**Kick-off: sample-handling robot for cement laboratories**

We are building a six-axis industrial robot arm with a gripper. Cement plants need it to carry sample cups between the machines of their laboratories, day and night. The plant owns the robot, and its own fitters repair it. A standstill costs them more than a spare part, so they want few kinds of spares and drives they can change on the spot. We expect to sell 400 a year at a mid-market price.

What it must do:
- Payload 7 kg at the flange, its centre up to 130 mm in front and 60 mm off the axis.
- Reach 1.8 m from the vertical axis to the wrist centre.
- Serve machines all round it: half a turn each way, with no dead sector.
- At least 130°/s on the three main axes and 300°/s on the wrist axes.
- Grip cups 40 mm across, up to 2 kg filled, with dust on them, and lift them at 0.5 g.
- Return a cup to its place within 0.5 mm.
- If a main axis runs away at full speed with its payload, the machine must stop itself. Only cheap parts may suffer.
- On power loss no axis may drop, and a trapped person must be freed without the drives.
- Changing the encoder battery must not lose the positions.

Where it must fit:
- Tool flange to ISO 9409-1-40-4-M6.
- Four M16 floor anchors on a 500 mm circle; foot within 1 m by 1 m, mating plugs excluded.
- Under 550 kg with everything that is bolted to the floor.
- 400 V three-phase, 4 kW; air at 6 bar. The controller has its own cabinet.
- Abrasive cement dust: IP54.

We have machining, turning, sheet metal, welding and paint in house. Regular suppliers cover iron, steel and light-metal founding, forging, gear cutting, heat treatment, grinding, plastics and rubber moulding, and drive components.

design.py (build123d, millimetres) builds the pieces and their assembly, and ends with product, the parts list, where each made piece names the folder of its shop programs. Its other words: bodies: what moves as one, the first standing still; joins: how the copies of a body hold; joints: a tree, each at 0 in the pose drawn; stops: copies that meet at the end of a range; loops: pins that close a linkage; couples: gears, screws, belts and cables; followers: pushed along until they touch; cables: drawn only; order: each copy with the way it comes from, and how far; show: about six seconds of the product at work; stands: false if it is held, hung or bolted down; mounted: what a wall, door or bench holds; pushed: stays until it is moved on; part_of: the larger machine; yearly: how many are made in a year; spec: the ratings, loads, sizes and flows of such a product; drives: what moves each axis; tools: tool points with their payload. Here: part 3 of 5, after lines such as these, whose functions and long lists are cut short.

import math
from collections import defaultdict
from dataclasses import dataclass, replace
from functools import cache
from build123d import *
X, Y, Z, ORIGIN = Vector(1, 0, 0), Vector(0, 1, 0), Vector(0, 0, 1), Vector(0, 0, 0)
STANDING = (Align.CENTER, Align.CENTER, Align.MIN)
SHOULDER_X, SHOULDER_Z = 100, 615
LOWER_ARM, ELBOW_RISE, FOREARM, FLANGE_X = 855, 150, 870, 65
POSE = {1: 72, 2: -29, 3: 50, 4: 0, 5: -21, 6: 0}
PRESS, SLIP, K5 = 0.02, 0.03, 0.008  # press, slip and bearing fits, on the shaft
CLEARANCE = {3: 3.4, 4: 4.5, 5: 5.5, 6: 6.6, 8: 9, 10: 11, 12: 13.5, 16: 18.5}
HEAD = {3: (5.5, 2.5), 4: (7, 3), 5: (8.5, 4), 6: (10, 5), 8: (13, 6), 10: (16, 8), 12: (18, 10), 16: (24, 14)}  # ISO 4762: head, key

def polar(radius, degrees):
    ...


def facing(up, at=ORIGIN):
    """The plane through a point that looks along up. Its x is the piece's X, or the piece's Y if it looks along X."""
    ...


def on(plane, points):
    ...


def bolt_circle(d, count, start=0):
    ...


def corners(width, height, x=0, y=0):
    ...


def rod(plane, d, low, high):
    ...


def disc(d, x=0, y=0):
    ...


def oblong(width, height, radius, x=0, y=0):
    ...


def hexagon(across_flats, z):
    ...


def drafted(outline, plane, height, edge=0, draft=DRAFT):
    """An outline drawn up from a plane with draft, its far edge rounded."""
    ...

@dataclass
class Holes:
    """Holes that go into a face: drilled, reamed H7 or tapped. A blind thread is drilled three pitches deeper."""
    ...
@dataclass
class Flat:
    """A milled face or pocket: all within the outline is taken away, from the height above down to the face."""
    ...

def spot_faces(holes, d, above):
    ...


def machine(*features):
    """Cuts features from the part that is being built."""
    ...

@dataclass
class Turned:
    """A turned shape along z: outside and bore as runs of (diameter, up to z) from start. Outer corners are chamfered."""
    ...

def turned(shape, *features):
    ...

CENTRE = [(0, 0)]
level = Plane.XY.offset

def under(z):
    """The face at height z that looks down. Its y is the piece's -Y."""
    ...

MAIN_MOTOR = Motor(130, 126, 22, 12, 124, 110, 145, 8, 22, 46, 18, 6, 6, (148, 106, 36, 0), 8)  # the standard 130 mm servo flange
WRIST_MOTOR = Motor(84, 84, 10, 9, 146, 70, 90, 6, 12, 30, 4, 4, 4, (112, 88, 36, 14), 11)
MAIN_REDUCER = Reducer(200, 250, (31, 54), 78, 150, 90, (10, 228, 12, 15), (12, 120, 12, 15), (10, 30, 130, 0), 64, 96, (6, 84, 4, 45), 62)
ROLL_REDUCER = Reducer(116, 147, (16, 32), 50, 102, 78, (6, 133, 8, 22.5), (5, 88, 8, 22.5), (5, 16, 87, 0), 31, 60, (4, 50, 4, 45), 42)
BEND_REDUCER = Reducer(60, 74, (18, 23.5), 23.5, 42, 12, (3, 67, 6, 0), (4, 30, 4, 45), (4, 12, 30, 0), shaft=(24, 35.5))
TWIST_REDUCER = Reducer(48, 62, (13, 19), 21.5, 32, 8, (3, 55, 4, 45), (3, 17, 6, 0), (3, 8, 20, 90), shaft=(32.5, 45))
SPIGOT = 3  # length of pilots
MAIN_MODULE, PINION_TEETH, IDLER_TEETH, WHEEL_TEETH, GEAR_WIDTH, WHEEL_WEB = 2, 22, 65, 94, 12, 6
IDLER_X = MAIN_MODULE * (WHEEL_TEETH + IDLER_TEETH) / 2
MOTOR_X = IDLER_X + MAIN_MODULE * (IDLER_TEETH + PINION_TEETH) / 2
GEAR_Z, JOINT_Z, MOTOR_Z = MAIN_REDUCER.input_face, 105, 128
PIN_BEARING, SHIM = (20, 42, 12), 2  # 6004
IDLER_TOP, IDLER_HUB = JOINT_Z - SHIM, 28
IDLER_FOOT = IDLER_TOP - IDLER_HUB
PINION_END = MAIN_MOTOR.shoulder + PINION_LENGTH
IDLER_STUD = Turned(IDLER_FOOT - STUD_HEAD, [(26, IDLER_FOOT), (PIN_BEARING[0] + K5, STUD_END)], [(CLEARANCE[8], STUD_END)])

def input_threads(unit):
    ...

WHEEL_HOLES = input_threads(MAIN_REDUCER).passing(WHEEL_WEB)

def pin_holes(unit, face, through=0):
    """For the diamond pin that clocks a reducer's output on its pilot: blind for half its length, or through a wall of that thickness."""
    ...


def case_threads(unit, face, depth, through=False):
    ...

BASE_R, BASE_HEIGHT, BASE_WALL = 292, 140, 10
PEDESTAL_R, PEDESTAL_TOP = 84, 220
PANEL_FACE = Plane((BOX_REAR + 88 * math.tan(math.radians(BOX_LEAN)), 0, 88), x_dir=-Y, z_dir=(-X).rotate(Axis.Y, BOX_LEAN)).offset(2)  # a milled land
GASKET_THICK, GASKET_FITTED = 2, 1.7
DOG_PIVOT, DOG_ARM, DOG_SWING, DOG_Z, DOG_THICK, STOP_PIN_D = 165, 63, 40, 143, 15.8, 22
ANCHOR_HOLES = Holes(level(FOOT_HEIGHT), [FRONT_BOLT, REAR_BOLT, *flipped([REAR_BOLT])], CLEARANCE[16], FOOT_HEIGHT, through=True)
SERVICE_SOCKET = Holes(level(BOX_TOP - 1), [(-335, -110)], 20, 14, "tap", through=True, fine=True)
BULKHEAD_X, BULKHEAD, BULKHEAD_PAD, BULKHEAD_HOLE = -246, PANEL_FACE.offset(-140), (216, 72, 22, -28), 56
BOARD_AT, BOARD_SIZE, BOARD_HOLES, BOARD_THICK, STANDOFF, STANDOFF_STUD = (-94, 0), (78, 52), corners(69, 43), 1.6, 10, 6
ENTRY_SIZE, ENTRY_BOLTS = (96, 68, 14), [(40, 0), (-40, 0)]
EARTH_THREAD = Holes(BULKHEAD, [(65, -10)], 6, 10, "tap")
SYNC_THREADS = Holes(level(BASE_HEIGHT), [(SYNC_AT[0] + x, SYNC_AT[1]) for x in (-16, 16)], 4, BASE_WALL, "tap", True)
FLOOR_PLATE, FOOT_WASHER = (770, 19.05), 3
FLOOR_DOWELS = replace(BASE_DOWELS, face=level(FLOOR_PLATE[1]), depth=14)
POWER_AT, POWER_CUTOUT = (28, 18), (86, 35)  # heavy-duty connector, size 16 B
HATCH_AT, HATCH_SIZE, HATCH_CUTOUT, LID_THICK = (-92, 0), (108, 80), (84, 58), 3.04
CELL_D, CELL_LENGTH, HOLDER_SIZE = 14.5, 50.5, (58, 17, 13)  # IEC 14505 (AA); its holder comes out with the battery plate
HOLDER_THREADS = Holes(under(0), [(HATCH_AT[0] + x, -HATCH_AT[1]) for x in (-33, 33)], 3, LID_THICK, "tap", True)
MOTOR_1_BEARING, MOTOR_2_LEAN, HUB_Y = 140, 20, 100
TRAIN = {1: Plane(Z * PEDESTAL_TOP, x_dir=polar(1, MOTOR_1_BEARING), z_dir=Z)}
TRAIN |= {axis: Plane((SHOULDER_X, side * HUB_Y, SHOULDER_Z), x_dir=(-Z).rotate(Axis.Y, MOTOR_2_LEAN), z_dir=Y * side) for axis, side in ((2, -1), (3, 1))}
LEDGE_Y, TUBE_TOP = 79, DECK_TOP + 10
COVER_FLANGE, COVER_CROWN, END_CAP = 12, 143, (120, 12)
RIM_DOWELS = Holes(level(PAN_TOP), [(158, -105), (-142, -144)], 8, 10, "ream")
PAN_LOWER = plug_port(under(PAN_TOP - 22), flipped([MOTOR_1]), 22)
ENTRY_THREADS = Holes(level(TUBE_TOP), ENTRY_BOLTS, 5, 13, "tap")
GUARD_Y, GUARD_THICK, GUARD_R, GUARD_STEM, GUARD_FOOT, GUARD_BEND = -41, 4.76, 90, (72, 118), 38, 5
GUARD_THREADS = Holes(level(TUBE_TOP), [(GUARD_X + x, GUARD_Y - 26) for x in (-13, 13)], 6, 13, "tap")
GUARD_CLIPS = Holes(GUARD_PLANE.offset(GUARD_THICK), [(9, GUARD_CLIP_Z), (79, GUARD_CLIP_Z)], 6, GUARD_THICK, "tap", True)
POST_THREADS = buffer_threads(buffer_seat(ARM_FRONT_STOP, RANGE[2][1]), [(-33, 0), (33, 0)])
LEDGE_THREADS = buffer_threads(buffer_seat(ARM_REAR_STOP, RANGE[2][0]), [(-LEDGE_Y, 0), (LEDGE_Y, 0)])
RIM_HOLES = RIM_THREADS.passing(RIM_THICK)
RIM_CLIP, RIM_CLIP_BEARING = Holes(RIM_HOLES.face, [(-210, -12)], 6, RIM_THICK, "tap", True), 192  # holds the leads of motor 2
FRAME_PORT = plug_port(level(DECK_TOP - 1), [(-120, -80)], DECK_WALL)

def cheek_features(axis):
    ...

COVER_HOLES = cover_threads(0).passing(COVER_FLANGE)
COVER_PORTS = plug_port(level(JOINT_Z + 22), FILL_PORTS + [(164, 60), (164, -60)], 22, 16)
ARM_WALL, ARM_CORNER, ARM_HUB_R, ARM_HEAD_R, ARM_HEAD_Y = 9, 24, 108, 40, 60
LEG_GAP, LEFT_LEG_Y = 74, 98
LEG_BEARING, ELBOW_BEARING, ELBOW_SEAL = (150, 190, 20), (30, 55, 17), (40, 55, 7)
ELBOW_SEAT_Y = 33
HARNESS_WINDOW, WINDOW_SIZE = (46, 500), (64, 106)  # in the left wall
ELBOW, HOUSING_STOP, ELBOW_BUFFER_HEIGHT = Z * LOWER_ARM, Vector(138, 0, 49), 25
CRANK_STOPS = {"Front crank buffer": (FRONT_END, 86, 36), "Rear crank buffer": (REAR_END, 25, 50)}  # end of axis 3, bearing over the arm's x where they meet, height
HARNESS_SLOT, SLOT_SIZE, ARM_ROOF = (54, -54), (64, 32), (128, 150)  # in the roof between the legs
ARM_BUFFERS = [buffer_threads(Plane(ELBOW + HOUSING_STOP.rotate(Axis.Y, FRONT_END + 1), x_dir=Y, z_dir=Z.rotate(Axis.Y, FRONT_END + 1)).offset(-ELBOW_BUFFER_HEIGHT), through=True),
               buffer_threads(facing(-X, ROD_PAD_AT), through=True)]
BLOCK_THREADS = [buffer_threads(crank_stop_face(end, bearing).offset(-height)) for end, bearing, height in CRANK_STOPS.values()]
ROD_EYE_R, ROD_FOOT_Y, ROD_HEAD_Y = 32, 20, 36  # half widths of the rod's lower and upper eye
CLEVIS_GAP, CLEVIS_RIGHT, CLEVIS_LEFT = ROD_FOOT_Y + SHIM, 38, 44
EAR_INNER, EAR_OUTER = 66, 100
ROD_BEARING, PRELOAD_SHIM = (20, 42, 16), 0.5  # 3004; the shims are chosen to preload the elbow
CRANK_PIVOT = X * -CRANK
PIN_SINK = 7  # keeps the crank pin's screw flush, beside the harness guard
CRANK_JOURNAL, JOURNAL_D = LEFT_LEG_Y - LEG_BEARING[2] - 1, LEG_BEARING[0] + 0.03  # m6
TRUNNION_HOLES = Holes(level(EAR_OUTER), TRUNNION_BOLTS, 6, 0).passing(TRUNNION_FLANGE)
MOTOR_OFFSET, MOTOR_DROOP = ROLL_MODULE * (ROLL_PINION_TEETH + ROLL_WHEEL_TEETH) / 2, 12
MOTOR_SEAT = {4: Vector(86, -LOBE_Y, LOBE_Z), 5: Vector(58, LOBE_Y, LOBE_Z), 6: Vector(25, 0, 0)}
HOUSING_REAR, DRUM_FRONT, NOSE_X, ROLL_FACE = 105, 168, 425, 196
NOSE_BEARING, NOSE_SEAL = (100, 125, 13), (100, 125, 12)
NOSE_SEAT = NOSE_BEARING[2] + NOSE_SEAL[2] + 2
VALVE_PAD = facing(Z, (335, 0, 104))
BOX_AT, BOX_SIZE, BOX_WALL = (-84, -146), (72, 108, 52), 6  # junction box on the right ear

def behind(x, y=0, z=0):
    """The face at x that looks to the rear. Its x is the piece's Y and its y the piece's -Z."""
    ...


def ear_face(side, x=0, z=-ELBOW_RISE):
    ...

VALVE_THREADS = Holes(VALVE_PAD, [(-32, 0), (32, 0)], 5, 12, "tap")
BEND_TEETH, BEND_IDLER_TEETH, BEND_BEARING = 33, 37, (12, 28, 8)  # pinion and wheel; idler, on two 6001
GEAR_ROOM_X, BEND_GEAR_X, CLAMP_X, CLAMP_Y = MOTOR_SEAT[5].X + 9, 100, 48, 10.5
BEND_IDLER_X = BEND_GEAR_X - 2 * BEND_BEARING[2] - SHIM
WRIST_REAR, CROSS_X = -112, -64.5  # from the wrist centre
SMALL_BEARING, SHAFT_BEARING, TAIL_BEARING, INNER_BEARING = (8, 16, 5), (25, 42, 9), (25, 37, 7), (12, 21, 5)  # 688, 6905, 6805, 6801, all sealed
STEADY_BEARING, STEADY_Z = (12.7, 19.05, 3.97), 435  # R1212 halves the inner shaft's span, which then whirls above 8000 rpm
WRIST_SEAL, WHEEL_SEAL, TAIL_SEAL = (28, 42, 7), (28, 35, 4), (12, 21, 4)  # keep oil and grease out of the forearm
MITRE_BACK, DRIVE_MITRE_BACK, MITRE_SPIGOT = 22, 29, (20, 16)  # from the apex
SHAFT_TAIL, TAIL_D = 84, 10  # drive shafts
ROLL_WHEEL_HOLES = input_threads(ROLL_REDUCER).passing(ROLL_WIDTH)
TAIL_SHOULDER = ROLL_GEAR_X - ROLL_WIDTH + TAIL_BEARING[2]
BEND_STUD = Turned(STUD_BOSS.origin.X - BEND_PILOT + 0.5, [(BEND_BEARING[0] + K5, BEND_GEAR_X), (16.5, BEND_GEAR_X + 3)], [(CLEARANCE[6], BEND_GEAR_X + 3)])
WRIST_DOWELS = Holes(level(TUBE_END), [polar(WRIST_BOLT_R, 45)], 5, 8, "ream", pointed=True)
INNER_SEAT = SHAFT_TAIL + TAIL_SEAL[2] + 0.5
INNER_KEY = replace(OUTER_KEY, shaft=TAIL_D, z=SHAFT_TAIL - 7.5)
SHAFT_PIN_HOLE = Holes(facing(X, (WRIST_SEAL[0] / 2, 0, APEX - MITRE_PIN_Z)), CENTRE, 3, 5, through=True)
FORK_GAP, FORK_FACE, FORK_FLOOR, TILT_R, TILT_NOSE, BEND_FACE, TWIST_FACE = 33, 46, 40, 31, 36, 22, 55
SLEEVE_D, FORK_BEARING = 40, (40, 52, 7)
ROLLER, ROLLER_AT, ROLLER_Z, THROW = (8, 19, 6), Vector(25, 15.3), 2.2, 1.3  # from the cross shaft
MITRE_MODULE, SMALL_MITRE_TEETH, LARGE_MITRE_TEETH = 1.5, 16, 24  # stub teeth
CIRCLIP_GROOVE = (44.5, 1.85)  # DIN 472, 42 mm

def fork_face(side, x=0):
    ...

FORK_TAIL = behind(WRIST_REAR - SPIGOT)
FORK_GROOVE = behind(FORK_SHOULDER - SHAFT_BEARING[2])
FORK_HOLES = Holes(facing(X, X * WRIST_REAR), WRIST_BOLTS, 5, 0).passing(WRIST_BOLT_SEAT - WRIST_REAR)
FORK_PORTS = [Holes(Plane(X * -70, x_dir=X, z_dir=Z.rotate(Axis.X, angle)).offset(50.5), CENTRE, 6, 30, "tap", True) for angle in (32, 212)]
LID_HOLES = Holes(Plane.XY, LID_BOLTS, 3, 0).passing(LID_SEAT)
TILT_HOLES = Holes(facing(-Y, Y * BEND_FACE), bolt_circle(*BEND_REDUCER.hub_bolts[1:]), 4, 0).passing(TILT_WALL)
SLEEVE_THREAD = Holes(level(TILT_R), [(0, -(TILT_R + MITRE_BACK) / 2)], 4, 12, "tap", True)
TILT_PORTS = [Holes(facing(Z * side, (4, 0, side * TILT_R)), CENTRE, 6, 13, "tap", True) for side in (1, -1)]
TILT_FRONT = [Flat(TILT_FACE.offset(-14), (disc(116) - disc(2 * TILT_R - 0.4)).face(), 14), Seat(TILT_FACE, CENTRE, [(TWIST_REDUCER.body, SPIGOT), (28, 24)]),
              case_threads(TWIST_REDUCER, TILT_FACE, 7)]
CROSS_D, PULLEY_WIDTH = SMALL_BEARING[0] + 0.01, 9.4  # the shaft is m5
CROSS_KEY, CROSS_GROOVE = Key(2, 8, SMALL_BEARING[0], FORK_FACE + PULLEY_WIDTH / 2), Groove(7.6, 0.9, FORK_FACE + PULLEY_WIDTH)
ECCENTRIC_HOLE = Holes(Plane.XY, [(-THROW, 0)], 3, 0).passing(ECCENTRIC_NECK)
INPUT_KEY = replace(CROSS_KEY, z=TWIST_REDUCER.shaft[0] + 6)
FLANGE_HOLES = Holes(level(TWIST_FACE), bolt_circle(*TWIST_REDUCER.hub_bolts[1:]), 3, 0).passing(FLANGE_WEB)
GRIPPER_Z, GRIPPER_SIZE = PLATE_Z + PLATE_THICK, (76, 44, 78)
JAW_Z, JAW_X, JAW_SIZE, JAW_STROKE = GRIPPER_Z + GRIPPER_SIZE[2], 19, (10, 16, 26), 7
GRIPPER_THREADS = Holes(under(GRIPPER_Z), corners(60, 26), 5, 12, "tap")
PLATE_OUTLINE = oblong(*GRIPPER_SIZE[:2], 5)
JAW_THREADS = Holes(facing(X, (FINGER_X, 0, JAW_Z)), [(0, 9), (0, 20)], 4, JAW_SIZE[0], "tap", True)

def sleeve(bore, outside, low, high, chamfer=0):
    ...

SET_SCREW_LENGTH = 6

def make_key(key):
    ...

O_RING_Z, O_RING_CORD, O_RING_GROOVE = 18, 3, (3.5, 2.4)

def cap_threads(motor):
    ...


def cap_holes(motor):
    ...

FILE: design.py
def make_motor_case(motor):
    with BuildPart() as case:
        extrude(oblong(motor.frame, motor.frame, 9), motor.flange)
        with BuildSketch(level(motor.flange)) as body:
            Rectangle(motor.body, motor.body)
            chamfer(body.vertices(), motor.corner)
            with Locations(motor.bolts):
                Circle(HEAD[motor.screw][0] * 0.95, mode=Mode.SUBTRACT)
        extrude(amount=motor.length - motor.flange)
        for z in (motor.flange + 14, motor.length - 38):  # seams of the end shields
            extrude((disc(2 * motor.frame) - oblong(motor.body - 2, motor.body - 2, 10)).face().moved(Pos(Z=z)), 1.5, dir=Z, mode=Mode.SUBTRACT)
        add(sleeve(motor.shaft, motor.pilot - SLIP, -SPIGOT, 0, 0.4))
        add(turned(Turned(-SPIGOT, [(motor.shaft + 4.06, 14), (motor.body - 12, motor.length - 12), (motor.shaft + 0.06, motor.length)], chamfer=0)), mode=Mode.SUBTRACT)
        machine(Holes(Plane.XY, motor.bolts, motor.screw, 0).passing(motor.flange), cap_threads(motor))
    return case.part


def make_motor_stator(motor):
    return sleeve(motor.body / 2 + 1, motor.body - 12, 18, motor.length - 42, 3)


def make_motor_brake(motor):
    return sleeve(motor.shaft + 5, motor.body - 12, motor.length - 38, motor.length - 12, 1)


def make_motor_encoder(motor):
    return sleeve(motor.shaft + 0.5, 48, motor.length, motor.length + 22, 1)


def shaft_thread(motor):
    return Holes(under(-motor.shaft_length), CENTRE, motor.end_screw, 2 * motor.end_screw + 3, "tap")


def make_motor_rotor(motor):
    with BuildPart() as rotor:
        revolve(Turned(-motor.shaft_length, [(motor.shaft, -motor.shoulder), (motor.shaft + 4, 24), (motor.body / 2, motor.length - 46),
                                             (motor.shaft + 4, motor.length - 12.1), (motor.shaft, motor.length + 20)], chamfer=0.3).section(), Axis.Z)
        extrude(oblong(motor.key - SLIP, 18, motor.key / 2 - 0.1, 0, 10 - motor.shaft_length).moved(Plane.YZ.location), motor.keyway_top - 0.3)
        machine(shaft_thread(motor))
    return rotor.part


MOTOR_LEAD, ENCODER_LEAD, SIGNAL_LEAD, AIR_LINE = 10, 4.5, 14, 8
MOTOR_PLUGS = {"Motor plug": (17, MOTOR_LEAD, -9), "Encoder plug": (12, ENCODER_LEAD, 12)}  # thread, lead, place along the cap
CAP_SOCKET, PLUG_NUT, PLUG_GRIP, MOTOR_PLUG_END = 10, 8, 7, 26


def cap_socket(motor, plug):
    _, width, height, shift = motor.cap
    return facing(Y, (shift + MOTOR_PLUGS[plug][2], width / 2, motor.length + height / 2))


def make_motor_plug(plug):
    thread, lead, _ = MOTOR_PLUGS[plug]
    shell = Turned(CAP_SOCKET - PLUG_NUT, [(thread + 4, CAP_SOCKET + 4), (thread + 1, MOTOR_PLUG_END)])
    return turned(shell, Holes(under(shell.start), CENTRE, thread, PLUG_NUT), Holes(level(MOTOR_PLUG_END), CENTRE, lead, PLUG_GRIP))


def make_motor_cap(motor):
    """The motor's shut connection box, sealed on its rear face, with two keyed sockets."""
    length, width, height, shift = motor.cap
    with BuildPart() as cap:
        with BuildSketch(level(motor.length)) as outline:
            with Locations((shift, 0)):
                Rectangle(length, width)
            chamfer(outline.vertices(), 0.2 * width)
            fillet(outline.vertices(), 12)
        extrude(amount=height)
        fillet(cap.faces().sort_by(Axis.Z)[-1].edges(), 5)
        extrude(oblong(length - 8, width - 8, 0.3 * width, shift).moved(Pos(Z=motor.length + 3)), height - 8, mode=Mode.SUBTRACT)
        add(rod(level(motor.length), 50, 0, 4), mode=Mode.SUBTRACT)  # for the encoder
        add([rod(facing(Z, p), 11, 0, height - 2) for p in on(level(motor.length), cap_threads(motor).at)])
        for p in motor.bolts:  # walls round the driver's shafts
            extrude(disc(motor.access + 5, p.X, p.Y).moved(Pos(Z=motor.length)) & outline.sketch.face(), height - 5, dir=Z)
        machine(spot_faces(cap_holes(motor), 8, 4), cap_holes(motor), Holes(level(motor.length + height), motor.bolts, motor.access, height))
        for plug, (thread, *_) in MOTOR_PLUGS.items():
            socket = cap_socket(motor, plug)
            add(rod(socket, thread, -2, CAP_SOCKET))
            add(rod(socket, thread - 3, 3, CAP_SOCKET), mode=Mode.SUBTRACT)
            add(rod(socket.shift_origin(socket.origin + X * (thread / 2 - 1.6)), 2, 0, CAP_SOCKET))  # key
    return cap.part


def hub_holes(unit):
    """Through holes in a cycloidal reducer's output, threads in a strain wave unit's."""
    size, *circle = unit.hub_bolts
    return Holes(Plane.XY, bolt_circle(*circle), size, 0).passing(unit.bolt_seat) if unit.bore else Holes(under(0), bolt_circle(*circle), size, 2 * size - 0.5, "tap")


def waisted(unit, play=0):
    """The output's waist between its two main bearings, where the case holds it."""
    low, high = (0.25 * unit.length, 0.75 * unit.length) if unit.bore else (4, 8)
    return [(unit.hub + play, low + play / 2), (unit.hub - 2.5 + play, high - play / 2)]


def make_reducer_case(unit):
    low, high = unit.flange_z
    holes = case_threads(unit, level(low), 0)
    if unit.bore:
        shape = Turned(4, [(unit.body - SLIP, low), (unit.flange, high), (unit.body, unit.length - 4)], [*waisted(unit, 0.1), (unit.hub + 0.1, unit.length - 4)])
    else:
        shape = Turned(1, [(unit.body - SLIP, low), (unit.flange, high), (unit.body - SLIP, unit.length)][:2 + (unit.length > high)],
                       [*waisted(unit, 0.1), (unit.hub + 0.1, unit.length - 4), (unit.input_d + 0.1, unit.length)], 0.3)
    with BuildPart() as case:
        revolve(shape.section(), Axis.Z)
        machine(holes.passing(high - low))
        if unit == MAIN_REDUCER:
            add(sleeve(unit.body - 2 * O_RING_GROOVE[1], unit.body + 1, O_RING_Z - O_RING_GROOVE[0] / 2, O_RING_Z + O_RING_GROOVE[0] / 2), mode=Mode.SUBTRACT)
        if unit == BEND_REDUCER:
            machine(spot_faces(holes.passing(high - low - 3), 6, 3))
    return case.part


def make_reducer_output(unit):
    with BuildPart() as output:
        if unit.bore:
            revolve(Turned(-SPIGOT, [(unit.pilot - SLIP, 0), *waisted(unit), (unit.hub, unit.length)],
                           [(unit.bore, unit.length / 2 - 0.05), (unit.input_d + 5.1, unit.length / 2 + 5.05), (unit.input_d + 0.1, unit.length)]).section(), Axis.Z)
            machine(spot_faces(hub_holes(unit), HEAD[unit.hub_bolts[0]][0] + 1.5, unit.length), spot_faces(pin_holes(unit, level(unit.hub_pins[1] / 2)), unit.hub_pins[0] + 0.5, unit.length))
        else:
            revolve(Turned(-SPIGOT, [(unit.pilot - SLIP, 0), *waisted(unit), (unit.hub, 11)], chamfer=0.3).section(), Axis.Z)
        machine(hub_holes(unit), pin_holes(unit, under(0)))
    return output.part


def make_centre_gear(unit, pilot):
    return turned(Turned(unit.length / 2, [(unit.input_d + 5, unit.length / 2 + 5), (unit.input_d, unit.input_face)],
                         [(unit.bore, unit.input_face - SPIGOT - 1), (pilot, unit.input_face)]), input_threads(unit))


def make_wave_generator(unit):
    shoulder, end = unit.shaft
    shaft = CROSS_D if unit == BEND_REDUCER else INPUT_KEY.shaft - SLIP
    with BuildPart() as generator:
        revolve(Turned(11.1, [(unit.hub, unit.length - 4.1), (unit.input_d, shoulder), (shaft, end)], chamfer=0.3).section(), Axis.Z)
        if unit == BEND_REDUCER:
            add(make_key(CROSS_KEY).moved(Pos(Z=-BEND_FACE) * CROSS_KEY.seat.face.location))
            machine(replace(CROSS_GROOVE, z=CROSS_GROOVE.z - BEND_FACE))
        else:
            machine(INPUT_KEY.seat)
    return generator.part


COUPLING_D, COUPLING_HUB = 32, 14
COUPLING_ENDS = (CLAMP_X - 6, SHAFT_TAIL - 1)
COUPLING_THREADS = [Holes(behind(0.5, CLAMP_Y, z), CENTRE, 4, 13, "tap", True) for z in (CLAMP_X, COUPLING_ENDS[1] - 6)]  # on the motor, on the inner shaft
COUPLING_HOLES = [thread.passing(5) for thread in COUPLING_THREADS]

def make_coupling():
    """A steel bellows between two slit clamping hubs with keyways."""
    start, end = COUPLING_ENDS
    folds = [(COUPLING_D - (2 if k % 2 else 8), start + COUPLING_HUB + k + 1) for k in range(end - start - 2 * COUPLING_HUB)]
    with BuildPart() as coupling:
        revolve(Turned(start, [(COUPLING_D, start + COUPLING_HUB), *folds, (COUPLING_D, end)],
                       [(WRIST_MOTOR.shaft, start + COUPLING_HUB), (COUPLING_D - 10, end - COUPLING_HUB), (TAIL_D, end)], 0.3).section(), Axis.Z)
        for z, shaft in ((start, WRIST_MOTOR), (end, INNER_KEY)):
            with Locations((0, 0, z)):
                Box(shaft.keyway_top, shaft.key, 2 * COUPLING_HUB, align=(Align.MIN, Align.CENTER, Align.CENTER), mode=Mode.SUBTRACT)
                Box(1, COUPLING_D, 2 * COUPLING_HUB, align=(Align.CENTER, Align.MIN, Align.CENTER), mode=Mode.SUBTRACT)
        machine(*COUPLING_THREADS, *COUPLING_HOLES, *[spot_faces(hole, 7.5, 12) for hole in COUPLING_HOLES])
    return coupling.part


BELT_PITCH, BELT_WIDTH, BELT_TEETH, BELT_BACK, BELT_SPAN = 3, 6, 74, 0.7, -CROSS_X
PULLEY_TEETH, PULLEY_HUB, PULLEY_FLANGE = 30, 1, 0.7
PULLEY_R = PULLEY_TEETH * BELT_PITCH / (2 * math.pi)
PULLEY_PHASES = [360 / PULLEY_TEETH * ((0.5 - run / BELT_PITCH) % 1) - 90 for run in (0, BELT_SPAN)]  # turned to take the belt's teeth


def belt_line(height=0):
    """The belt's way round both pulleys and under the roller, that far outside its pitch line."""
    far, r, s = X * BELT_SPAN, PULLEY_R + height, ROLLER[1] / 2 + BELT_BACK - height
    a, b = [math.degrees(math.atan2(to.Y, to.X) + side * math.acos((r + s) / to.length)) for to, side in ((ROLLER_AT, 1), (ROLLER_AT - far, -1))]
    arcs = [[centre + polar(radius, angle) for angle in (start, (start + end) / 2, end)] for centre, radius, start, end in ((far, r, -90, b), (ROLLER_AT, -s, b, a), (ORIGIN, r, a, 270))]
    return Wire([edge for before, arc in zip(arcs[-1:] + arcs, arcs) for edge in (Edge.make_line(before[2], arc[0]), Edge.make_three_point_arc(*arc))])


def make_belt():
    line, tooth = belt_line(), [(-0.26, -0.1), (-0.16, -0.34), (0.16, -0.34), (0.26, -0.1)]  # in pitches
    spots = [((k + 0.5 + u) / BELT_TEETH, h * BELT_PITCH) for k in range(BELT_TEETH) for u, h in tooth]
    inside = Wire.make_polygon([line @ along + (line % along).cross(Z) * height for along, height in spots])
    with BuildPart() as loop:
        extrude(Face(belt_line(BELT_BACK), [inside]), BELT_WIDTH, dir=Z)
    return loop.part


def make_pulley():
    top = PULLEY_WIDTH
    groove = [(-0.33, -0.1), (-0.2, -0.4), (0.2, -0.4), (0.33, -0.1)]  # in pitches
    rim = [polar(PULLEY_R + h * BELT_PITCH, 360 * (k + u) / PULLEY_TEETH) + Z * PULLEY_HUB for k in range(PULLEY_TEETH) for u, h in groove]
    with BuildPart() as pulley:
        extrude(Face(Wire.make_polygon(rim)), top - PULLEY_HUB, dir=Z)
        add([rod(Plane.XY, 12, 0, PULLEY_HUB), *[rod(level(z), 2 * PULLEY_R + 3.5, 0, PULLEY_FLANGE) for z in (PULLEY_HUB, top - PULLEY_FLANGE)]])
        machine(Holes(level(top), CENTRE, CROSS_D, top))
        Box(CROSS_KEY.keyway_top, CROSS_KEY.key, top, align=(Align.MIN, Align.CENTER, Align.MIN), mode=Mode.SUBTRACT)
    return pulley.part


def make_circlip():
    with BuildPart() as clip:
        add(sleeve(37, CIRCLIP_GROOVE[0], 0, CIRCLIP_GROOVE[1] - 0.1))
        with Locations((CIRCLIP_GROOVE[0] / 2, 0)):
            Box(14, 9, 6, mode=Mode.SUBTRACT)
    return clip.part


HOSE_D, CLIP_TAB, CLIP_WASHER = 22, 2, 1.6
CLIP_EYE = Vector(HOSE_D / 2 + 10, 0, HOSE_D / 2 + 4)


def make_hose_clip():
    with BuildPart() as clip:
        with BuildSketch(Plane.XZ):
            Polygon((-7, 0), (9.5, 0), (9.5, CLIP_EYE.Z), (8, CLIP_EYE.Z), (8, CLIP_TAB), (-7, CLIP_TAB), align=None)
            with Locations((CLIP_EYE.X, CLIP_EYE.Z)):
                Circle(HOSE_D / 2 + 2)
                Circle(HOSE_D / 2, mode=Mode.SUBTRACT)
        extrude(amount=7, both=True)
        machine(Holes(level(CLIP_TAB), CENTRE, CLEARANCE[6], CLIP_TAB))
    return clip.part


# Where each line lies in the harness on its way through axis 1
HARNESS = {MOTOR_LEAD: [(-14, 12), (-18, -2), (2, 18), (2, -18), (-9, -15), (0, -5)], ENCODER_LEAD: [(-4, 10), (-9, 3), (-6, 20), (-8, -6), (-17, -11), (7, 2)],
           SIGNAL_LEAD: [(14, -9)], AIR_LINE: [(19, 3)]}


def make_cable_entry():
    top = level(ENTRY_SIZE[2])
    with BuildPart() as entry:
        extrude(oblong(*ENTRY_SIZE[:2], 14), ENTRY_SIZE[2])
        machine(replace(ENTRY_THREADS, face=Plane.XY).passing(ENTRY_SIZE[2]), *[Holes(top, at, d, ENTRY_SIZE[2]) for d, at in HARNESS.items()])
    return entry.part


GUARD_FACE = facing(Y, (HARNESS_WINDOW[0], 77, HARNESS_WINDOW[1]))


def make_window_guard():
    with BuildPart() as guard:
        extrude(oblong(WINDOW_SIZE[0] + 8, WINDOW_SIZE[1] + 8, 24), 2.5)
        extrude(oblong(WINDOW_SIZE[0] - 1, WINDOW_SIZE[1] - 1, 19.5), -16)
        extrude(oblong(WINDOW_SIZE[0] - 6, WINDOW_SIZE[1] - 6, 17), 16, both=True, mode=Mode.SUBTRACT)
    return guard.part


def make_slot_grommet():
    """Lines the slot in the lower arm's roof, in which the harness slides."""
    wall = ARM_ROOF[1] - ARM_ROOF[0]
    with BuildPart() as grommet:
        for grow, low, high, mode in ((3.5, -2.5, 0, Mode.ADD), (0.2, 0, wall, Mode.ADD), (1.2, wall, wall + 2.5, Mode.ADD), (-3, -2.5, wall + 2.5, Mode.SUBTRACT)):
            extrude(oblong(SLOT_SIZE[0] + 2 * grow, SLOT_SIZE[1] + 2 * grow, 15 + grow).moved(Pos(Z=low)), high - low, dir=Z, mode=mode)
    return grommet.part


SOCKET_LENGTH, PLUG_END, GLAND_LENGTH, FITTING_THREAD = 40, 125, 24, 6


def make_fitting(thread, flats, barrel, length, bore, depth):
    """A round socket, gland or air fitting that screws into a wall at z = 0."""
    with BuildPart() as fitting:
        revolve(Turned(-FITTING_THREAD, [(thread, 0), (barrel, length)]).section(), Axis.Z)
        extrude(hexagon(flats, 0), 6, dir=Z)
        machine(Holes(level(length), CENTRE, bore, depth))
    return fitting.part


PLUG_LINES = {"Twin plug": [(12, 4.5), (7, -7)], "Round plug": [(HOSE_D, 0)]}  # what each seals and grips, and how far off its middle


def make_round_plug(plug):
    shell = Turned(SOCKET_LENGTH - 14, [(28, SOCKET_LENGTH + 12), (25, PLUG_END - 24), (28, PLUG_END)], chamfer=1)
    return turned(shell, Holes(under(shell.start), CENTRE, 23, 14), *[Holes(level(PLUG_END), [(x, 0)], d, PLUG_END - SOCKET_LENGTH) for d, x in PLUG_LINES[plug]])


CELL = Turned(-CELL_LENGTH / 2, [(CELL_D, CELL_LENGTH / 2 - 1.2), (5, CELL_LENGTH / 2)], chamfer=0.4)
HOLDER_FLOOR = 3
CELL_AXIS = facing(X, (HATCH_AT[0], -HATCH_AT[1], HOLDER_FLOOR + CELL_D / 2))
HOLDER_HOLES = replace(HOLDER_THREADS, face=Plane.XY).passing(HOLDER_FLOOR)


def make_cell_holder():
    """A tray whose sides clip round the cell."""
    length, width, _ = HOLDER_SIZE
    with BuildPart() as holder:
        with Locations(tuple(CELL_AXIS.origin)[:2]):
            Box(*HOLDER_SIZE, align=STANDING)
            Box(length + 16, width - 7, HOLDER_FLOOR, align=STANDING)
        add(rod(CELL_AXIS, CELL_D, -CELL_LENGTH / 2, CELL_LENGTH / 2), mode=Mode.SUBTRACT)
        machine(HOLDER_HOLES)
    return holder.part


STANDOFF_THREAD = Holes(level(STANDOFF), CENTRE, 3, 6)


def make_standoff():
    with BuildPart() as standoff:
        extrude(hexagon(5.5, 0), STANDOFF, dir=Z)
        add(rod(Plane.XY, 3, -STANDOFF_STUD, 0))
        machine(STANDOFF_THREAD)
    return standoff.part


def make_service_connector():
    with BuildPart() as hood:
        revolve(Turned(-8, [(20, 0), (30, 6)]).section(), Axis.Z)
        add(drafted(oblong(60, 44, 10), level(6), 28, 7, 5))
    return hood.part


def make_power_connector():
    with BuildPart() as housing:
        extrude(oblong(113, 43, 4), 4)
        extrude(oblong(POWER_CUTOUT[0] - 2, POWER_CUTOUT[1] - 2, 3), -18)
        extrude(oblong(93, 43, 4), 29)
        machine(Flat(level(14), oblong(84, 34, 2), 15), Holes(level(4), corners(103, 32), CLEARANCE[4], 4))
    return housing.part


VALVE_HEIGHT = 40
VALVE_PORTS = [facing(Z, (18, 0, VALVE_HEIGHT + 18)), *[facing(Y * side, (x, side * 34, 22)) for side in (-1, 1) for x in (-28, 0)]]  # air; supply, signals; sensors, hose


def make_valve():
    with BuildPart() as valve:
        extrude(oblong(84, 44, 3), VALVE_HEIGHT)
        extrude(oblong(28, 34, 4, -8), VALVE_HEIGHT + 22)  # coil
        add([rod(port, 24 if k else 13, -18, 0) for k, port in enumerate(VALVE_PORTS)])
        machine(replace(VALVE_THREADS, face=Plane.XY).passing(VALVE_HEIGHT))
    return valve.part


GRIPPER_PORT = facing(Y, (0, GRIPPER_SIZE[1] / 2 + 24, JAW_Z - 18))


def make_gripper_body():
    with BuildPart() as body:
        extrude(PLATE_OUTLINE.moved(Pos(Z=GRIPPER_Z)), GRIPPER_SIZE[2])
        add(rod(GRIPPER_PORT, 26, -25, 0))
        with Locations((0, 0, JAW_Z - 4)):  # tee slot of the jaws
            Box(GRIPPER_SIZE[0], JAW_SIZE[1] + 0.1, 8, mode=Mode.SUBTRACT)
            Box(GRIPPER_SIZE[0], JAW_SIZE[1] + 8.1, 6.1, align=(Align.CENTER, Align.CENTER, Align.MAX), mode=Mode.SUBTRACT)
        machine(GRIPPER_THREADS)
    return body.part


def make_gripper_jaw():
    with BuildPart() as jaw:
        with Locations((JAW_X, 0, JAW_Z - 10.05)):
            Box(22, JAW_SIZE[1] + 8, 6, align=STANDING)
            Box(*JAW_SIZE[:2], JAW_SIZE[2] + 10, align=STANDING)
        machine(JAW_THREADS)
    return jaw.part


# ---------------------------------------------------------------- Where the links stand
def hinge(axis, degrees):
    return Location(ORIGIN, axis, degrees)


FLOOR = Pos(Z=FLOOR_PLATE[1])
TURRET = FLOOR * hinge(Z, POSE[1])
ARM = TURRET * Pos(SHOULDER_X, 0, SHOULDER_Z) * hinge(Y, POSE[2])
LEVER = ARM * hinge(Y, POSE[3])
TIE = LEVER * Pos(CRANK_PIVOT) * hinge(Y, -POSE[3])
UPPER = ARM * Pos(ELBOW) * hinge(Y, POSE[3]) * Pos(Z=ELBOW_RISE)
FORE = UPPER * hinge(X, POSE[4]) * facing(X).location
FORK = UPPER * hinge(X, POSE[4]) * Pos(X=FOREARM)
TILT = FORK * hinge(Y, POSE[5])
TOOL = TILT * hinge(X, POSE[6]) * facing(X).location
DRIVE = {axis: TURRET * plane.location for axis, plane in TRAIN.items()}
DRIVE |= {4: UPPER * behind(ROLL_FACE).location, 5: FORK * facing(Y, Y * BEND_FACE).location, 6: TILT * behind(TWIST_FACE).location}
MOTOR_TURN = {1: 0, 2: 180, 3: 0}
MOTOR = {axis: DRIVE[axis] * Pos(MOTOR_X, 0, MOTOR_Z) * hinge(Z, turn) for axis, turn in MOTOR_TURN.items()}
MOTOR |= {axis: UPPER * behind(*MOTOR_SEAT[axis]).location * hinge(Z, turn) for axis, turn in ((4, 90), (5, -90), (6, -90))}
PANEL = FLOOR * PANEL_FACE.offset(GASKET_FITTED).location
JUNCTION = UPPER * ear_face(-1, *BOX_AT).location
VALVE = UPPER * VALVE_PAD.location
# Mitre gears: z from the apex along the shaft, x parallel to the mate's shaft
DRIVE_AXIS = {side: FORK * Plane(X * CROSS_X, x_dir=Y * side, z_dir=-X).location for side in (1, -1)}
CROSS_AXIS = {side: FORK * Plane(X * CROSS_X, x_dir=X, z_dir=Y * side).location for side in (1, -1)}
IDLER_AXIS, INPUT_AXIS = TILT * facing(-Y).location, TILT * facing(X).location

# ---------------------------------------------------------------- Copies, in the order of assembly
PLACES, BODIES, JOINS, ORDER, NAMED = defaultdict(list), defaultdict(list), [], [], {}


def spot(place, point=ORIGIN):
    return (place * Pos(point)).position


def way(place, direction=Z):
    return spot(place, direction) - place.position


def copy(piece, body, place):
    PLACES[piece].append(place)
    BODIES[body].append(name := f"{piece}-{len(PLACES[piece])}")
    return name


def put(steps, copies, direction, travel=150):
    steps.append({"put": list(copies), "from": direction, "travel": travel})


def fit(steps, piece, body, place, direction=Z, travel=150, pressed=()):
    """Adds one copy, which comes from a direction of its own frame."""
    name = copy(piece, body, place)
    put(steps, [name], way(place, direction), travel)
    JOINS.extend([name, other, "press"] for other in pressed)
    return name


def fit_group(steps, name, group, direction, travel=200):
    steps.append({"group": name, "steps": group})
    put(steps, ["@" + name], direction, travel)


def mouths(frame, holes):
    return [frame * holes.face.location * Pos(*p) for p in holes.at]


def screw(steps, body, frame, holes, length):
    """Screws in clearance holes, their heads on the holes' face."""
    size = next(size for size, d in CLEARANCE.items() if d == holes.d)
    put(steps, [copy(f"Screw M{size}x{length}", body, at) for at in mouths(frame, holes)], way(frame, holes.face.z_dir), length + 20)


def one_screw(steps, body, place, size, length):
    screw(steps, body, place, Holes(Plane.XY, CENTRE, CLEARANCE[size], 0), length)


def bearing(steps, name, place, outer_body, inner_body, direction=Z, housing=None, shaft=None, travel=60):
    rings = copy(f"{name} outer ring", outer_body, place), copy(f"{name} inner ring", inner_body, place)
    put(steps, rings, way(place, direction), travel)
    JOINS.extend([ring, seat, "press"] for ring, seat in zip(rings, (housing, shaft)) if seat)
    return rings


def dowels(steps, body, frame, holes, into, pieces=("Dowel", "Diamond pin 8x20")):
    """The last pin is a diamond pin, relieved toward the round dowel or, if there is none, toward the pilot."""
    centre, last = [Vector(*p) for p in CENTRE + holes.at][-2:]
    turn = math.degrees(math.atan2((last - centre).Y, (last - centre).X))
    for piece, at in zip(pieces, mouths(frame, holes)):
        fit(steps, piece, body, at * Pos(Z=-holes.depth) * hinge(Z, turn), travel=30, pressed=[into])


def plugs(steps, frame, ports, body="turret"):
    put(steps, [copy("Grease plug", body, at) for at in mouths(frame, ports[1])], way(frame, ports[1].face.z_dir), 30)


def hub_pin(steps, unit, body, face, into, head=-Z):
    """The diamond pin of a reducer's output, half on each side of the joint face and relieved toward the pilot."""
    d, length, circle, angle = unit.hub_pins
    at = polar(circle / 2, angle)
    pin = copy(f"Diamond pin {d}x{length}", body, face * Plane(at, x_dir=at, z_dir=head).offset(-length / 2).location)
    put(steps, [pin], way(face), 100)
    JOINS.append([pin, into, "press"])


def buffers(steps, body, frame, seats, pieces=("Buffer", "Buffer")):
    for seat, piece in zip(seats, pieces):
        put(steps, [copy(piece, body, at) for at in mouths(frame, seat)], way(frame, seat.face.z_dir), 40)


def fit_key(steps, key, body, place, shaft):
    fit(steps, f"Key {key.key}x{key.length}", body, place * key.seat.face.location, travel=20, pressed=[shaft])


def hose_clip(steps, body, place):
    fit(steps, "Hose clip", body, place, travel=40)
    one_screw(steps, body, place * Pos(Z=CLIP_TAB), 6, 10)


def earth_screw(steps, place, terminals):
    for k in range(terminals):
        fit(steps, "Earth terminal", "base", place * Pos(Z=k), travel=20)
    one_screw(steps, "base", place * Pos(Z=terminals), 6, 8)


def set_screw(steps, body, frame, thread, wall):
    """A set screw, turned in until its tip bears on the shaft behind that wall."""
    fit(steps, f"Set screw M{thread.d}", body, mouths(frame, thread)[0] * Pos(Z=SET_SCREW_LENGTH - wall), travel=70)


def grease_screws(steps, body, frame, ports):
    for port in ports:
        fit(steps, "Grease screw", body, mouths(frame, port)[0] * Pos(Z=-0.5), travel=30)


def fit_motor(axis, body, gear=None, phase=0):
    """A motor comes with its cap shut, takes its gear on the bench, and is then bolted on."""
    motor, kind = (MAIN_MOTOR, "Main") if axis < 4 else (WRIST_MOTOR, "Wrist")
    place, turning, group = MOTOR[axis], f"rotor {axis}", []
    shaft = place * hinge(Z, phase)
    parts = [copy(f"{kind} motor {part}", body, place) for part in ("case", "stator", "brake", "encoder")]
    NAMED["motor", axis] = [parts[1], copy(f"{kind} motor rotor", turning, shaft)]
    put(group, parts + NAMED["motor", axis][1:], Z)
    fit(group, f"{kind} motor cap", body, place, travel=50)
    screw(group, body, place, cap_holes(motor), 40)
    if gear:
        NAMED["pinion", axis] = copy(gear, turning, shaft)
        put(group, [NAMED["pinion", axis]], way(shaft, -Z), 70)
        end, washer = (shaft * under(-PINION_END).location, 2) if axis < 4 else (shaft * under(-motor.shaft_length - 1).location, 1.5)
        fit(group, f"End washer M{motor.end_screw}", turning, end, travel=40)
        one_screw(group, turning, end * Pos(Z=washer), motor.end_screw, 2 * motor.end_screw + 4)
    fit_group(ORDER, f"motor {axis}", group, way(place), 90)
    holes = Holes(Plane.XY, motor.bolts, motor.screw, 0).passing(motor.flange)
    if axis < 4:  # these screws go in sideways, under the cap
        ORDER.extend({"put": [copy("Screw M8x25", body, at)], "path": [way(place, Z * 30), way(place, p / 2)]} for p, at in zip(motor.bolts, mouths(place, holes)))
    else:
        screw(ORDER, body, place, holes, 20)


def plug_in(body, motor, axes):
    for axis in axes:
        put(ORDER, [copy(plug, body, MOTOR[axis] * cap_socket(motor, plug).location) for plug in MOTOR_PLUGS], way(MOTOR[axis], Y), 30)


def fit_reducer(steps, axis, kind, case_body, output_body, direction=Z, output_turn=0, input_turn=0):
    place = DRIVE[axis]
    parts = [copy(f"{kind} reducer input", f"input {axis}", place * hinge(Z, input_turn)), copy(f"{kind} reducer output", output_body, place * hinge(Z, output_turn)),
             copy(f"{kind} reducer case", case_body, place)]
    put(steps, parts, way(place, direction))
    NAMED["reducer", axis] = parts[:2]
    return parts[0]


HUB_TURN = {1: -MOTOR_1_BEARING - POSE[1], 2: 90 + MOTOR_2_LEAN - POSE[2], 3: POSE[2] + POSE[3] - 90 - MOTOR_2_LEAN}


def fit_main_reducer(steps, axis, output_body):
    group = []
    fit_reducer(group, axis, "Main", "turret", output_body, output_turn=HUB_TURN[axis])
    fit(group, "Reducer O-ring", "turret", DRIVE[axis] * Pos(Z=O_RING_Z), -Z, 40)
    fit_group(steps, f"reducer {axis}", group, way(DRIVE[axis]))


def bolt_case(steps, axis):
    low, high = MAIN_REDUCER.flange_z
    screw(steps, "turret", DRIVE[axis], case_threads(MAIN_REDUCER, level(low), 0).passing(high - low), 35)


def bolt_hub_and_wheel(axis):
    body, hub = {1: "base", 2: "lower arm", 3: "crank"}[axis], DRIVE[axis] * hinge(Z, HUB_TURN[axis])
    hub_pin(ORDER, MAIN_REDUCER, body, hub, NAMED["reducer", axis][1])
    screw(ORDER, body, hub, hub_holes(MAIN_REDUCER), 80)
    NAMED["wheel", axis] = fit(ORDER, "Main wheel", f"input {axis}", DRIVE[axis])
    screw(ORDER, f"input {axis}", DRIVE[axis], WHEEL_HOLES, 16)


def fit_idler(steps, axis):
    place, body, group = DRIVE[axis] * Pos(X=IDLER_X), f"idler {axis}", []
    gear = NAMED["idler", axis] = fit(group, "Idler gear", body, place)
    rings = [bearing(group, "Bearing 6004", place * Pos(Z=IDLER_FOOT), body, "turret", -Z, gear)[1]]
    for k in range(2):
        fit(group, "Shim", "turret", place * Pos(Z=IDLER_FOOT + PIN_BEARING[2] + k * SHIM))
    rings.append(bearing(group, "Bearing 6004", place * Pos(Z=IDLER_TOP - PIN_BEARING[2]), body, "turret", Z, gear)[1])
    fit(group, "Idler stud", "turret", place, -Z, pressed=rings)
    fit(group, "Shim", "turret", place * Pos(Z=IDLER_TOP))
    fit_group(steps, body, group, way(place, -Z))
    one_screw(steps, "turret", place * under(IDLER_STUD.start).location, 8, 55)


BASE_EARTH = mouths(FLOOR, EARTH_THREAD)[0]
ENTRIES = {"base": FLOOR * Plane(BULKHEAD.offset(ENTRY_SIZE[2]).origin, x_dir=Y, z_dir=-BULKHEAD.z_dir).location, "turret": TURRET * Pos(Z=TUBE_TOP)}  # axis 1 twists the harness between them


def build_base():
    plate = fit(ORDER, "Floor plate", "base", Location())
    dowels(ORDER, "base", Location(), FLOOR_DOWELS, plate, ("Dowel 12x30", "Diamond pin 12x30"))
    NAMED["base"] = fit(ORDER, "Base", "base", FLOOR)
    fit(ORDER, "Sync plate", "base", FLOOR * Pos(Z=BASE_HEIGHT))
    screw(ORDER, "base", FLOOR, SYNC_THREADS.passing(LID_THICK), 10)
    put(ORDER, [copy("Foot washer", "base", at) for at in mouths(FLOOR, ANCHOR_HOLES)], Z, 40)
    screw(ORDER, "base", FLOOR * Pos(Z=FOOT_WASHER), ANCHOR_HOLES, 65)
    pivot, group = FLOOR * Pos(DOG_PIVOT, 0, DOG_Z), []
    dog = fit(group, "Stop dog", "stop dog", pivot)
    fit(group, "Stop pin", "stop dog", pivot * Pos(X=DOG_ARM), pressed=[dog])
    fit_group(ORDER, "stop", group, Z)
    fit(ORDER, "Shoulder screw", "base", pivot)
    fit(ORDER, "Service connector", "base", mouths(FLOOR, SERVICE_SOCKET)[0])


RIM_CLIP_AT = mouths(TURRET, RIM_CLIP)[0] * hinge(Z, RIM_CLIP_BEARING)
GUARD_CLIP_AT = [at * hinge(Z, 180 * k) for k, at in enumerate(mouths(TURRET, GUARD_CLIPS))]


def fit_harness_guard():
    group = []
    fit(group, "Harness guard", "turret", TURRET)
    for at in GUARD_CLIP_AT:
        fit(group, "Hose clip", "turret", at, travel=40)
        fit(group, "Clip washer", "turret", at * Pos(Z=CLIP_TAB), travel=40)
        one_screw(group, "turret", at * Pos(Z=CLIP_TAB + CLIP_WASHER), 6, 8)
    fit_group(ORDER, "harness guard", group, Z, 450)
    screw(ORDER, "turret", TURRET, GUARD_THREADS.passing(GUARD_THICK), 16)


def build_turret():
    group = []
    pan = fit(group, "Turret pan", "turret", TURRET)
    dowels(group, "turret", TURRET, RIM_DOWELS, pan)
    plugs(group, TURRET, PAN_LOWER)
    fit_main_reducer(group, 1, "base")
    bolt_case(group, 1)
    fit(ORDER, "Tube seal", "base", FLOOR * under(PEDESTAL_TOP - SPIGOT - 1).location, -Z, pressed=[NAMED["base"]])  # lip up, toward the grease
    fit_group(ORDER, "pan", group, Z)
    bolt_hub_and_wheel(1)
    group = []
    frame = NAMED["frame"] = fit(group, "Turret frame", "turret", TURRET)
    tube = fit(group, "Cable tube", "turret", TURRET, pressed=[frame])  # on the bench, with an anvil under the deck
    fit(group, "Grommet", "turret", TURRET, -Z, 30, pressed=[tube])
    fit_idler(group, 1)
    fit_group(ORDER, "frame", group, Z)
    screw(ORDER, "turret", TURRET, RIM_HOLES, 25)
    fit(ORDER, "Cable entry", "turret", ENTRIES["turret"])
    screw(ORDER, "turret", TURRET, ENTRY_THREADS.passing(ENTRY_SIZE[2]), 25)
    buffers(ORDER, "turret", TURRET, [POST_THREADS, LEDGE_THREADS])
    fit_harness_guard()
    hose_clip(ORDER, "turret", RIM_CLIP_AT)
    plugs(ORDER, TURRET, FRAME_PORT)
    fit_motor(1, "turret", "Main pinion", MOTOR_TURN[1] + 180 / PINION_TEETH)


def fit_rod_pin(steps, piece, body, eye, right, rings):
    fit(steps, piece, body, eye, travel=2 * right + 30, pressed=rings)
    end = eye * under(-right).location
    fit(steps, "End washer M8", body, end, travel=20)
    fit(steps, "Button screw", body, end * Pos(Z=3), travel=36)


def build_lower_arm():
    group, tie, rings = [], [], {}
    arm = fit(group, "Lower arm", "lower arm", ARM)
    buffers(group, "lower arm", ARM, BLOCK_THREADS, CRANK_STOPS)
    fit(group, "Slot grommet", "lower arm", ARM * Pos(*HARNESS_SLOT, ARM_ROOF[0]), -Z, 30, pressed=[arm])
    crank = copy("Crank", "crank", LEVER)
    group.append({"put": [crank], "path": [way(ARM, Y * (LEG_GAP - HUB_Y - 2)), way(ARM, X * -320)]})
    bearing(group, "Leg bearing", ARM * facing(Y, Y * CRANK_JOURNAL).location, "lower arm", "crank", Z, arm, crank)
    fit(group, "Hub cap", "lower arm", ARM * Plane.XZ.offset(HUB_Y - SPIGOT - 1).location, travel=40, pressed=[arm])
    buffers(group, "lower arm", ARM, ARM_BUFFERS, ("Elbow buffer", "Rod buffer"))
    eye = fit(tie, "Tie rod", "tie rod", TIE)
    for body, at, half, spacer in (("crank", ORIGIN, ROD_FOOT_Y, "Foot spacer"), ("upper arm", ELBOW, ROD_HEAD_Y, "Head spacer")):
        left, right = [TIE * facing(Y * side, at).location for side in (1, -1)]
        rings[body] = [bearing(tie, "Rod bearing", left * Pos(Z=half - ROD_BEARING[2]), "tie rod", body, Z, eye)[1]]
        fit(tie, spacer, body, right)
        rings[body].append(bearing(tie, "Rod bearing", right * Pos(Z=half - ROD_BEARING[2]), "tie rod", body, Z, eye)[1])
    fit_group(group, "tie rod", tie, way(ARM, -X))
    fit(group, "Shim", "crank", TIE * facing(-Y, Y * -ROD_FOOT_Y).location, -X)
    fit_rod_pin(group, "Crank pin", "crank", TIE * facing(Y).location, CLEVIS_RIGHT - PIN_SINK, rings["crank"])
    for side in (1, -1):
        face = ARM * facing(Y * side, ELBOW).location
        NAMED["cone", side] = bearing(group, "Elbow bearing", face * Pos(Z=ELBOW_SEAT_Y), "lower arm", "upper arm", Z, arm)[1]
        fit(group, "Elbow seal", "lower arm", face * Pos(Z=ARM_HEAD_Y - ELBOW_SEAL[2] - 1), pressed=[arm])
    fit(group, "Window guard", "lower arm", ARM * GUARD_FACE.location, travel=40, pressed=[arm])
    NAMED["rod rings"] = rings["upper arm"]
    fit_main_reducer(ORDER, 2, "lower arm")
    bolt_case(ORDER, 2)
    ORDER.extend([{"group": "lower arm", "steps": group}, {"put": ["@lower arm"], "path": [way(ARM, Y * (SPIGOT + 1)), Z * 400]}])
    fit_main_reducer(ORDER, 3, "crank")
    for axis in (2, 3):
        bolt_hub_and_wheel(axis)
    bolt_case(ORDER, 3)  # last, so that the crank centres it within the play of its seat
    for axis in (2, 3):
        dowels(ORDER, "turret", TURRET, cheek_features(axis)[-1], NAMED["frame"])
        group = []
        cover = fit(group, "Gear cover", "turret", DRIVE[axis])
        fit(group, "End cap", "turret", DRIVE[axis] * Pos(Z=COVER_CROWN), pressed=[cover])
        fit_idler(group, axis)
        fit_group(ORDER, f"cover {axis}", group, way(DRIVE[axis]))
        screw(ORDER, "turret", DRIVE[axis], COVER_HOLES, 25)
        plugs(ORDER, DRIVE[axis], COVER_PORTS)
        fit_motor(axis, "turret", "Main pinion", MOTOR_TURN[axis] + 180 / PINION_TEETH)


ROLL_MESH = 180 - MOTOR_DROOP


def build_upper_arm():
    housing = fit(ORDER, "Elbow housing", "upper arm", UPPER, travel=300)
    for side in (1, -1):
        place = UPPER * facing(Y * side, Z * -ELBOW_RISE).location
        fit(ORDER, "Preload shim", "upper arm", place * Pos(Z=ELBOW_SEAT_Y + ELBOW_BEARING[2]))
        fit(ORDER, "Trunnion", "upper arm", place, pressed=[NAMED["cone", side]])
        screw(ORDER, "upper arm", place, TRUNNION_HOLES, 20)
    left, right = [UPPER * facing(Y * side, CRANK_PIVOT - Z * ELBOW_RISE).location for side in (1, -1)]
    fit(ORDER, "Rod spacer", "upper arm", right, -X)
    fit_rod_pin(ORDER, "Elbow pin", "upper arm", left, EAR_OUTER, NAMED["rod rings"])
    fit_reducer(ORDER, 4, "Roll", "upper arm", "forearm", input_turn=ROLL_MESH)
    low, high = ROLL_REDUCER.flange_z
    screw(ORDER, "upper arm", DRIVE[4], case_threads(ROLL_REDUCER, level(low), 0).passing(high - low), 30)
    ring = bearing(ORDER, "Nose bearing", FORE * Pos(Z=NOSE_X - NOSE_SEAT), "upper arm", "forearm", Z, housing)[1]
    fit(ORDER, "Nose seal", "upper arm", FORE * Pos(Z=NOSE_X - NOSE_SEAL[2] - 1), pressed=[housing])
    tube = fit(ORDER, "Forearm tube", "forearm", FORE, travel=260, pressed=[ring])
    hub_pin(ORDER, ROLL_REDUCER, "forearm", DRIVE[4], NAMED["reducer", 4][1])
    dowels(ORDER, "forearm", FORE, WRIST_DOWELS, tube, ["Diamond pin 5x16"])
    screw(ORDER, "forearm", DRIVE[4], hub_holes(ROLL_REDUCER), 50)
    wheel = DRIVE[4] * hinge(Z, ROLL_MESH)
    NAMED["wheel", 4] = fit(ORDER, "Roll wheel", "input 4", wheel)
    screw(ORDER, "input 4", wheel, ROLL_WHEEL_HOLES, 20)
    fit(ORDER, "Wheel seal", "input 4", FORE * Pos(Z=TAIL_SHOULDER + 3), -Z, pressed=[NAMED["wheel", 4]])


BELTS = {1: ("cross 5", "input 5", "roller 5"), -1: ("cross 6", "idler 6", "roller 6")}
PULLEY_AXIS = {body: CROSS_AXIS[side] * Pos(X=x) * hinge(Z, phase) for side, bodies in BELTS.items() for body, x, phase in zip(bodies, (0, BELT_SPAN), PULLEY_PHASES)}
ROLLER_AXIS = {side: CROSS_AXIS[side] * Pos(ROLLER_AT + Z * FORK_FACE) for side in BELTS}
INNER_AXIS = FORE * hinge(Z, -90)
BEND_IDLER_AXIS = UPPER * facing(X).location * hinge(Z, -MOTOR_DROOP) * Pos(X=MOTOR_OFFSET / 2) * hinge(Z, -MOTOR_DROOP * BEND_TEETH / BEND_IDLER_TEETH)


def fit_cartridge(steps, body, carrier, place, mitre, teeth, seats):
    """A sleeve with two bearings, a cross shaft and a mitre gear, pressed in as one. The shaft takes the pulley's bearing first, over an anvil."""
    group, spindle = [], []
    holder = fit(group, "Bearing sleeve", carrier, place, pressed=seats)
    shaft = fit(spindle, "Cross shaft", body, PULLEY_AXIS[body])
    bearing(spindle, "Bearing 688", place * Pos(Z=FORK_FACE - SMALL_BEARING[2]), carrier, body, -Z, holder, shaft)
    fit_group(group, f"shaft of {body}", spindle, way(place), 60)
    bearing(group, "Bearing 688", place * Pos(Z=MITRE_BACK), carrier, body, -Z, holder, shaft)  # the punch bears on both rings
    fit_key(group, CROSS_KEY, body, PULLEY_AXIS[body], shaft)
    NAMED["mitre", body] = fit(group, mitre, body, place * hinge(Z, 180 / teeth), -Z, pressed=[shaft])
    fit_group(steps, body, group, way(place), 80)

def fit_belt(steps, side):
    """The belt goes on slack with its two pulleys; then the eccentric is turned against it and clamped."""
    *bodies, roller = BELTS[side]
    face, group = CROSS_AXIS[side] * Pos(Z=FORK_FACE), []
    for body in bodies:
        NAMED["pulley", body] = fit(group, "Cheek pulley", body, PULLEY_AXIS[body] * Pos(Z=FORK_FACE))
    NAMED["belt", side] = copy("Cheek belt", "forearm", face * Pos(Z=ROLLER_Z))
    group.append({"put": [NAMED["belt", side]], "in_place": "wound"})  # laid round both loose pulleys
    fit_group(steps, f"belt of {bodies[0]}", group, way(face), 30)
    put(steps, [copy("Pulley circlip", body, PULLEY_AXIS[body] * Pos(Z=-0.1)) for body in bodies], way(face), 20)
    group = []
    eccentric = fit(group, "Eccentric", "forearm", ROLLER_AXIS[side])
    NAMED["pulley", roller] = bearing(group, "Bearing 698", ROLLER_AXIS[side] * Pos(Z=ROLLER_Z), roller, "forearm", -Z, shaft=eccentric)[0]
    fit(group, "Roller spacer", "forearm", ROLLER_AXIS[side], -Z, 20)
    steps.extend([{"group": roller, "steps": group}, {"put": ["@" + roller], "path": [way(face, Y * 2), way(face, Z * 30)]}])
    screw(steps, "forearm", ROLLER_AXIS[side], ECCENTRIC_HOLE, 16)


def build_drive_shafts(steps, fork):
    group = []
    outer = NAMED["outer shaft"] = fit(group, "Outer shaft", "shaft 5", FORE)
    bearing(group, "Bearing 6905", DRIVE_AXIS[1] * Pos(Z=DRIVE_MITRE_BACK), "forearm", "shaft 5", -Z, fork, outer)
    mitre = NAMED["mitre", "shaft 5"] = fit(group, "Drive mitre gear", "shaft 5", DRIVE_AXIS[1], -Z, pressed=[outer])
    fit(group, "Mitre pin", "shaft 5", mouths(FORE, SHAFT_PIN_HOLE)[0], travel=20, pressed=[outer, mitre])
    ring = bearing(group, "Bearing 688", DRIVE_AXIS[1] * Pos(Z=MITRE_BACK), "shaft 5", "rotor 6", -Z, mitre)[1]
    shaft = []
    inner = NAMED["inner shaft"] = fit(shaft, "Inner shaft", "rotor 6", INNER_AXIS, pressed=[ring])
    JOINS.append([bearing(shaft, "Steady bearing", FORE * Pos(Z=STEADY_Z), "shaft 5", "rotor 6", -Z, outer, travel=380)[1], inner, "glue"])  # retaining compound
    fit_group(group, "inner shaft", shaft, way(FORE, -Z), 760)
    bearing(group, "Bearing 6801", FORE * Pos(Z=INNER_SEAT), "shaft 5", "rotor 6", -Z, outer, inner)
    fit(group, "Tail seal", "shaft 5", FORE * Pos(Z=SHAFT_TAIL), -Z, pressed=[outer])
    NAMED["mitre", "rotor 6"] = fit(group, "Small mitre gear", "rotor 6", DRIVE_AXIS[-1], -Z, pressed=[inner])
    fit_group(steps, "drive shafts", group, way(FORE, -Z), 80)
    fit(steps, "Circlip", "forearm", FORK * FORK_GROOVE.location, travel=740)
    fit(steps, "Wrist seal", "forearm", FORK * FORK_TAIL.offset(-WRIST_SEAL[2] - 1).location, travel=740, pressed=[fork])


def build_wrist():
    group = []
    fork = fit(group, "Wrist fork", "forearm", FORK)
    tilt = fit(group, "Tilt body", "wrist", TILT, X)
    fit_reducer(group, 5, "Bend", "forearm", "wrist", output_turn=POSE[5], input_turn=PULLEY_PHASES[1])
    screw(group, "forearm", DRIVE[5], case_threads(BEND_REDUCER, Plane.XY, 0).passing(BEND_REDUCER.length - 3), 8)
    hub_pin(group, BEND_REDUCER, "wrist", TILT * facing(-Y, Y * BEND_FACE).location, tilt)
    screw(group, "wrist", TILT, TILT_HOLES, 12)
    # Spacer and shim stop the two mitres of the tilt body, and are chosen to set their mesh
    fit(group, "Mesh spacer", "wrist", IDLER_AXIS * Pos(Z=TILT_R))
    ring = bearing(group, "Fork bearing", IDLER_AXIS * Pos(Z=FORK_GAP), "forearm", "wrist", Z, fork)[1]
    fit_cartridge(group, "idler 6", "wrist", IDLER_AXIS, "Small mitre gear", SMALL_MITRE_TEETH, [tilt, ring])
    set_screw(group, "wrist", TILT, SLEEVE_THREAD, TILT_R - SLEEVE_D / 2)
    unit = []
    shaft = fit_reducer(unit, 6, "Twist", "wrist", "flange")
    fit(unit, "Mesh shim", "input 6", INPUT_AXIS * Pos(Z=MITRE_BACK), -Z)
    fit_key(unit, INPUT_KEY, "input 6", DRIVE[6], shaft)
    NAMED["mitre", "input 6"] = fit(unit, "Input mitre gear", "input 6", INPUT_AXIS, -Z)
    JOINS.append([NAMED["mitre", "input 6"], shaft, "glue"])  # retaining compound
    fit_group(group, "reducer 6", unit, way(TILT, X), 80)
    low, high = TWIST_REDUCER.flange_z
    screw(group, "wrist", TILT, TILT_FRONT[-1].passing(high - low), 12)
    hub_pin(group, TWIST_REDUCER, "flange", TOOL * Pos(Z=TWIST_FACE), NAMED["reducer", 6][1], head=Z)
    fit(group, "Tool flange", "flange", TOOL)
    screw(group, "flange", TOOL, FLANGE_HOLES, 8)
    fit_cartridge(group, "cross 5", "forearm", CROSS_AXIS[1], "Large mitre gear", LARGE_MITRE_TEETH, [fork])
    fit_cartridge(group, "cross 6", "forearm", CROSS_AXIS[-1], "Small mitre gear", SMALL_MITRE_TEETH, [fork])
    build_drive_shafts(group, fork)
    grease_screws(group, "forearm", FORK, FORK_PORTS)
    grease_screws(group, "wrist", TILT, TILT_PORTS)
    for side in BELTS:
        fit_belt(group, side)
        fit(group, "Wrist cover", "forearm", FORK * fork_face(side).location, travel=40)
        screw(group, "forearm", FORK * fork_face(side).location, LID_HOLES, 10)
    fit_group(ORDER, "wrist", group, way(FORE), 740)
    bolts = [copy("Screw M5x50", "forearm", at) for at in mouths(FORK, FORK_HOLES)]
    ORDER.extend({"put": row, "path": [way(FORK, X * 69), way(FORK, Z * 60 * side)]} for row, side in ((bolts[:3], 1), (bolts[3:], -1)))


def fit_bend_idler(steps):
    place, group = BEND_IDLER_AXIS, []
    gear = NAMED["idler", 5] = fit(group, "Bend idler", "idler 5", place)
    rings = [bearing(group, "Bearing 6001", place * Pos(Z=BEND_IDLER_X), "idler 5", "upper arm", -Z, gear)[1]]
    fit(group, "Small shim", "upper arm", place * Pos(Z=BEND_IDLER_X + BEND_BEARING[2]))
    rings.append(bearing(group, "Bearing 6001", place * Pos(Z=BEND_GEAR_X - BEND_BEARING[2]), "idler 5", "upper arm", Z, gear)[1])
    fit(group, "Bend stud", "upper arm", place, pressed=rings)
    fit(group, "Small shim", "upper arm", place * Pos(Z=BEND_IDLER_X - SHIM), -Z)
    fit_group(steps, "idler 5", group, way(place))
    one_screw(steps, "upper arm", place * Pos(Z=BEND_STUD.outside[-1][1]), 6, 40)
